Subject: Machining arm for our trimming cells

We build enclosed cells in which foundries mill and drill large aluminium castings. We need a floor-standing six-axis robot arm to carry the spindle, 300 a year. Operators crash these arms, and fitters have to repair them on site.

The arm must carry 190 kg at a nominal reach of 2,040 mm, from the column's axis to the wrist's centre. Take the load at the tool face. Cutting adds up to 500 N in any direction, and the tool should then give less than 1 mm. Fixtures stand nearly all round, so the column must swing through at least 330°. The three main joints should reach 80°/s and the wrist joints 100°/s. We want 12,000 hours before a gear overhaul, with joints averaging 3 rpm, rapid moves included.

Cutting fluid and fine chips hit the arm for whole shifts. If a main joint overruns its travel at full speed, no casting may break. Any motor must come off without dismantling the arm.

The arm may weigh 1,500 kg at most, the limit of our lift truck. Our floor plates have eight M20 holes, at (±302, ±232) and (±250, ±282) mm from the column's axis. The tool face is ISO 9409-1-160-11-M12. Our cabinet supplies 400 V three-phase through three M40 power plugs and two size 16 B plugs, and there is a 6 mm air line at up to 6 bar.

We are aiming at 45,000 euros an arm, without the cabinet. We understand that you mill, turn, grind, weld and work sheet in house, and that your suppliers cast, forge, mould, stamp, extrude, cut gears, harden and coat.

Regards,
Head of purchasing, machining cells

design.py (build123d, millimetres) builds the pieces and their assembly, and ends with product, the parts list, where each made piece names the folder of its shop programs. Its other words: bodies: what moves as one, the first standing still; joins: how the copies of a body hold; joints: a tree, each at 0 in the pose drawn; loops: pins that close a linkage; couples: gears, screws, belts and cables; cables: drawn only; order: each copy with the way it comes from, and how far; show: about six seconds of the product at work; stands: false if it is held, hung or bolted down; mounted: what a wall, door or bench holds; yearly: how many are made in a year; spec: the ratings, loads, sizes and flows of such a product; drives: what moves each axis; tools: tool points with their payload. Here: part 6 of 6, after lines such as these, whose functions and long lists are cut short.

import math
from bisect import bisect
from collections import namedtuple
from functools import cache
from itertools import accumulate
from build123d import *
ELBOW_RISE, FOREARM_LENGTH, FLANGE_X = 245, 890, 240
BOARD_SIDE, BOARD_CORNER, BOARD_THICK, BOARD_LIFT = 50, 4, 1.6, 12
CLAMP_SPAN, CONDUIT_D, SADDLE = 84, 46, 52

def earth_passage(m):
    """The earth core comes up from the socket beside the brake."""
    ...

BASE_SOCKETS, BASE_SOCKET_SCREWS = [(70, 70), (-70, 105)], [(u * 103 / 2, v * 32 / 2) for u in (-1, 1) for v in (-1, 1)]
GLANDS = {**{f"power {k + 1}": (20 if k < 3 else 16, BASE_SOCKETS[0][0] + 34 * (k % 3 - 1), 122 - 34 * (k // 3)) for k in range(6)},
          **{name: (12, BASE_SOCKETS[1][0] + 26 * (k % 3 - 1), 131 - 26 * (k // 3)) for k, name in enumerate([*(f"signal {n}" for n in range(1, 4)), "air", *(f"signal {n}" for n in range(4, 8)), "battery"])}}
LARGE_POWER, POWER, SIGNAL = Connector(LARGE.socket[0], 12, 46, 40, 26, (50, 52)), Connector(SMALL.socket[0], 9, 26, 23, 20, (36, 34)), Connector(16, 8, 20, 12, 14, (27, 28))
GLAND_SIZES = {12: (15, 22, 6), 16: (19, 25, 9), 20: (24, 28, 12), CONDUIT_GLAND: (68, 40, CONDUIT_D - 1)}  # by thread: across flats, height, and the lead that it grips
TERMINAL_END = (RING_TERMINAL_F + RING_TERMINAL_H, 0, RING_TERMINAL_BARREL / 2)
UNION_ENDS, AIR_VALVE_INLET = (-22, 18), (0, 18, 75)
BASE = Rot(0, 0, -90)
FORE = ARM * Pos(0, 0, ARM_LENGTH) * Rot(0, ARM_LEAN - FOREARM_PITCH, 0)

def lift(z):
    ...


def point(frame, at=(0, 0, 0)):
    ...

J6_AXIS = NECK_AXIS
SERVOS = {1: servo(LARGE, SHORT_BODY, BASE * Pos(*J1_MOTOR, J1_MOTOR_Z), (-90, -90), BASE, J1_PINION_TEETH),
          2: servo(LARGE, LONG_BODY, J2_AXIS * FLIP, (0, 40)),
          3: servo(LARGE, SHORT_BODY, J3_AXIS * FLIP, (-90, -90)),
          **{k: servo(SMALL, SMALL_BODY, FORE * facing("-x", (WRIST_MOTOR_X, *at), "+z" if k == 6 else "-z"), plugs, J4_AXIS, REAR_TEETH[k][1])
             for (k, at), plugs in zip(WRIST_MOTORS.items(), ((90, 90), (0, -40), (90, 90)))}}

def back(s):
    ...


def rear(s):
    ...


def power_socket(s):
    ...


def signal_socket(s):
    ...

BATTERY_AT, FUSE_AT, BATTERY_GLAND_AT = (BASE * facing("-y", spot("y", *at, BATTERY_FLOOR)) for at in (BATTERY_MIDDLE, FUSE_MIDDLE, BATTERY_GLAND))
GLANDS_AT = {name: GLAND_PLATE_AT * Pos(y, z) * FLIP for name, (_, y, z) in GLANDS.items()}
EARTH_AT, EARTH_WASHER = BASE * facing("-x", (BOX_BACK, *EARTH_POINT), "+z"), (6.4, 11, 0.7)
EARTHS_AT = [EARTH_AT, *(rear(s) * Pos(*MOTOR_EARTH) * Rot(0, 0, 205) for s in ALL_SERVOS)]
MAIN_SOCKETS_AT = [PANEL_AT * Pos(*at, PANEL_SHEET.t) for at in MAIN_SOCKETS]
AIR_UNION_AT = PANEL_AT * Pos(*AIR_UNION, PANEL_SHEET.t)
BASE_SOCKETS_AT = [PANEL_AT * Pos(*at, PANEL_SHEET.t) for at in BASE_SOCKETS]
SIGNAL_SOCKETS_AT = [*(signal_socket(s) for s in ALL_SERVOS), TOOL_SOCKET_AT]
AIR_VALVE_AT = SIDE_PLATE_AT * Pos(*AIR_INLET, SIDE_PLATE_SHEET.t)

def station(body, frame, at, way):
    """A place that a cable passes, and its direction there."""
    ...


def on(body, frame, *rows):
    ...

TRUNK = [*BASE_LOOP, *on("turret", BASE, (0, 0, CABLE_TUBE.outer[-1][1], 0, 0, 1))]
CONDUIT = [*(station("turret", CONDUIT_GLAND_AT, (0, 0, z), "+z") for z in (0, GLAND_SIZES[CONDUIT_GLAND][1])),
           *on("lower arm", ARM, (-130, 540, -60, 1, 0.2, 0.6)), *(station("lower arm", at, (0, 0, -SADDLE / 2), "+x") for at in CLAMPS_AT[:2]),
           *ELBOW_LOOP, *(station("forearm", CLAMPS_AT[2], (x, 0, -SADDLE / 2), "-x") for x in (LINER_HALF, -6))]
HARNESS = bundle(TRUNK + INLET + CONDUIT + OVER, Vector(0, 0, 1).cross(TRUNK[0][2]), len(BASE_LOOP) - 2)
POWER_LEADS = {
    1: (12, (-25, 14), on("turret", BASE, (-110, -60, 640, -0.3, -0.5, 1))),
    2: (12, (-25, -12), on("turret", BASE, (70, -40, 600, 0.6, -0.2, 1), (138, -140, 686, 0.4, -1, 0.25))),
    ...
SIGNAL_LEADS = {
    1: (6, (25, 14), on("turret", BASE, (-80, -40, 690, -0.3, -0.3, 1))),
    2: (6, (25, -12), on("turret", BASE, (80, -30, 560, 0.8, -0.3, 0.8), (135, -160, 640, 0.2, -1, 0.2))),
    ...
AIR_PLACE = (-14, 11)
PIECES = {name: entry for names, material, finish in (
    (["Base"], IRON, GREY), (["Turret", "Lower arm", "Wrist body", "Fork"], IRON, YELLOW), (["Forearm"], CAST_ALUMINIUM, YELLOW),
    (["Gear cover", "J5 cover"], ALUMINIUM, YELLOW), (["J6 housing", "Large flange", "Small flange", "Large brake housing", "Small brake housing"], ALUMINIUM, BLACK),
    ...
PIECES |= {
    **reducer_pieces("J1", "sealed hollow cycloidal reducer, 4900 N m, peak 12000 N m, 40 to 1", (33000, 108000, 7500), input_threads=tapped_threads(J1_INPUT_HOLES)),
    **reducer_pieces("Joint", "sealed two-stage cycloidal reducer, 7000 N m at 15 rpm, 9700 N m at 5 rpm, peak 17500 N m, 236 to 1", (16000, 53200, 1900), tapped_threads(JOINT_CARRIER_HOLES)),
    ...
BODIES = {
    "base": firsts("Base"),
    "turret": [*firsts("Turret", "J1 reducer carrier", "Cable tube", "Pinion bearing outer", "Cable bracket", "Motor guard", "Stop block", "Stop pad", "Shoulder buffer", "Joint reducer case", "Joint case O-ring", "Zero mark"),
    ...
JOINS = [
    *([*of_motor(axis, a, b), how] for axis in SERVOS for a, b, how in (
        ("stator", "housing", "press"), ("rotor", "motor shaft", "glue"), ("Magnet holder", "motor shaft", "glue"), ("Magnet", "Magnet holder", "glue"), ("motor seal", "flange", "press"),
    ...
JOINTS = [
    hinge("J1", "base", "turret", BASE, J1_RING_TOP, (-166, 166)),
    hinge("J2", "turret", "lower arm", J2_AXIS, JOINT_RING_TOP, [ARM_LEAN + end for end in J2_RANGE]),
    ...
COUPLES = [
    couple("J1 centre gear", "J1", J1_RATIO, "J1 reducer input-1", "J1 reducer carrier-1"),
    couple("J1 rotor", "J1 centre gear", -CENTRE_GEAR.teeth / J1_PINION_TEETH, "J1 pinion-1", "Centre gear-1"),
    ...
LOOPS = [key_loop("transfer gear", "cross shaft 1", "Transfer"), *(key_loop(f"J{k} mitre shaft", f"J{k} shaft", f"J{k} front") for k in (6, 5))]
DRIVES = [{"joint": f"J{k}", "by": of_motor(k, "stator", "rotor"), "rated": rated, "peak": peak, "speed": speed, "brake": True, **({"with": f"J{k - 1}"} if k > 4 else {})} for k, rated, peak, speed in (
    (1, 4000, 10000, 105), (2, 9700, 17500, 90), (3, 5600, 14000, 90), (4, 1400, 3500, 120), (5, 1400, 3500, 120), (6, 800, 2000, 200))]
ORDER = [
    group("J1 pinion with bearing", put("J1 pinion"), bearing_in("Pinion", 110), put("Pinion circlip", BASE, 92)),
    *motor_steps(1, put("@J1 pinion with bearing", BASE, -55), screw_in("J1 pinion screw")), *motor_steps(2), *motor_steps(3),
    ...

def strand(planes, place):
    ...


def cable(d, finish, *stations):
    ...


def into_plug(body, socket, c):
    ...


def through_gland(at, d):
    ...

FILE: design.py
def contact(socket, name):
    """Where a lead ends on the back of a base socket: on the side of its gland."""
    d, y, z = GLANDS[name]
    if d == 20:
        return station("base", MAIN_SOCKETS_AT[int(name[-1]) - 1], (0, 0, -1), "-z")
    return station("base", BASE_SOCKETS_AT[socket], (0.7 * (y - BASE_SOCKETS[socket][0]), 0.42 * (z - BASE_SOCKETS[socket][1]), -12), "-z")


def turned_back(stations):
    return [(body, at, -way) for body, at, way in stations[::-1]]


def lead(kind, k, d, place, way, plug):
    name, body = f"{kind} {k}", "turret" if k < 3 else "forearm"
    return cable(d, "black rubber", contact(kind == "signal", name), *through_gland(GLANDS_AT[name], GLANDS[name][0]), *strand(HARNESS[:len(TRUNK)] if k < 3 else HARNESS, place), *way, into_plug(body, *plug))


def motor_leads(k):
    s, body = SERVOS[k], "turret" if k < 3 else "forearm"
    m = s.size
    x, z, passage = 1 - m.side / 2, m.socket[1], earth_passage(m)[0]
    return [cable(4, "orange rubber", *on(body, back(s), (x, 2, z - 1, 1, 0, 0), (-m.bore / 2 + 7.5, 2, z - 15, 0, 0, -1), (-m.bore / 2 + 7.5, 2, -8, 0, 0, -1))),
            cable(2, "red rubber", *on(body, back(s), (x, 4, z + 3, 1, 0, 0), (-m.brake[0] / 2, 4, z + 3, 1, 0, 0))),
            cable(4, "#9acd32 plastic", *on(body, back(s), (x, -2, z - 1, 1, 0, 0), (passage, 0, m.pocket - 2, 0, 0, 1), (passage, 0, m.rear - 2, 0, 0, 1)), station(body, EARTHS_AT[k] * lift(EARTH_WASHER[2]), TERMINAL_END, "-x")),
            cable(3, "grey rubber", station(body, signal_socket(s), (0, 0, -1), "-z"), station(body, rear(s), (-BOARD_SIDE / 2, 0, BOARD_LIFT + BOARD_THICK + 1.6), "+x"))]


AIR_HOSE = cable(6, "black plastic", station("base", AIR_UNION_AT, (0, 0, UNION_ENDS[0]), "-z"), *through_gland(GLANDS_AT["air"], 12), *strand(HARNESS, AIR_PLACE),
                 *on("forearm", FORE, (-195, -40, 410, 0.1, -1, 0), (-135, -175, 385, 0.7, -0.7, -0.5)), station("forearm", AIR_VALVE_AT, AIR_VALVE_INLET, "-y"))
EARTH_LEAD = cable(4.5, "#9acd32 plastic", station("base", EARTH_AT * lift(EARTH_WASHER[2]), TERMINAL_END, "+x"), *on("base", BASE, (-432, -162, 124, -1, 0.7, -0.1)), station("base", BASE_SOCKETS_AT[0], (37, 10, -12), "+z"))
into_gland = lambda side: station("base", BATTERY_GLAND_AT, (1.2 * side, 0, GLAND_SIZES[12][1]), "-z")
BATTERY_LEADS = [cable(2, "red plastic", station("base", BATTERY_AT, (-60, 34, 12), "+y"), station("base", FUSE_AT, (-20, 0, 12), "+x")),
                 cable(2, "red plastic", station("base", FUSE_AT, (20, 0, 12), "+x"), station("base", BATTERY_GLAND_AT, (-14, 0, 34), "+x"), into_gland(-1)),
                 cable(2, "black plastic", station("base", BATTERY_AT, (72, 34, 22), "+y"), station("base", BATTERY_GLAND_AT, (12, 0, 35), "-x"), into_gland(1)),
                 cable(6, "grey plastic", *turned_back(through_gland(BATTERY_GLAND_AT, 12)), *on("base", BASE, (-40, -170, 80, -1, 0.4, -0.3), (-250, -10, 45, -1, 0.4, 0)),
                       *turned_back([contact(1, "battery"), *through_gland(GLANDS_AT["battery"], 12)]))]

# Rails, all from the controller cabinet, which holds their breakers and fuses, through the base's five sockets:
#   motors: three phases and earth from one servo amplifier each, 400 V; power leads 1 to 6, each with two cores for its winding's thermistor.
#     J2 takes 30 A and 53 A at peak, J1 and J3 17 and 43 A, through 4 mm2 cores and connectors of 70 A; J4 to J6 take 8 and 20 A, through 1.5 mm2 cores and connectors of 30 A
#   earth: from the power socket to a screw of its own in the base, and by each lead's earth core to a screw of its own under its motor's cap; each motor earths the link that it is bolted to
#   brakes: 90 V DC, 0.5 A each, from the amplifiers' brake outputs, two cores of the same leads; the stop circuit cuts motor and brake supply together
#   encoder boards: 5 V, 0.1 A each, with RS-485 to the amplifiers; signal leads 1 to 6
#   encoder back-up: 6 V from four D cells behind the side cover, through a fuse of 0.5 A to the signal socket; it feeds only the turn counters, 0.1 mA for all six boards
#   tool: 24 V, 2 A and four signals at the coupler by the wrist; signal lead 7
#   air: up to 6 bar from the union on the panel to the regulator, which keeps the forearm 0.1 bar over the room
# The cores of a lead are drawn as one
CABLES = [cable(CONDUIT_D, "#b4b0ba plastic", *CONDUIT),
          *(lead("power", k, *way, (power_socket(SERVOS[k]), LARGE_POWER if k < 4 else POWER)) for k, way in POWER_LEADS.items()),
          *(lead("signal", k, *way, (SIGNAL_SOCKETS_AT[k - 1], SIGNAL)) for k, way in SIGNAL_LEADS.items()),
          *(lead for k in SERVOS for lead in motor_leads(k)), AIR_HOSE, EARTH_LEAD, *BATTERY_LEADS]
product = {
    "name": "Six-axis machining robot",
    "yearly": 300,
    "pieces": PIECES,
    "bodies": BODIES,
    "joins": JOINS,
    "joints": JOINTS,
    "couples": COUPLES,
    "loops": LOOPS,
    "drives": DRIVES,
    "tools": [{"on": "Tool flange-1", "at": point(J6_AXIS, (0, 0, FLANGE_X)), "payload_kg": 190}],
    "cables": CABLES,
    "order": ORDER,
    "show": [{"move": {"J1": 50, "J2": 55, "J3": -10, "J4": 20, "J5": 65, "J6": 45}, "seconds": 1.5},
             {"move": {"J1": 15, "J2": 62, "J3": -16, "J4": -35, "J5": 70, "J6": 120}, "seconds": 1.5},
             {"move": {"J1": -30, "J2": 50, "J3": 10, "J4": 90, "J5": -60, "J6": -180}, "seconds": 1.5},
             {"move": {"J1": 0, "J2": 0, "J3": 0, "J4": 0, "J5": 0, "J6": 0}, "seconds": 1.5}],
    "stands": False,
    "mounted": ["Base-1"],
    "spec": {"volts": 400, "grams": 1300000},
}
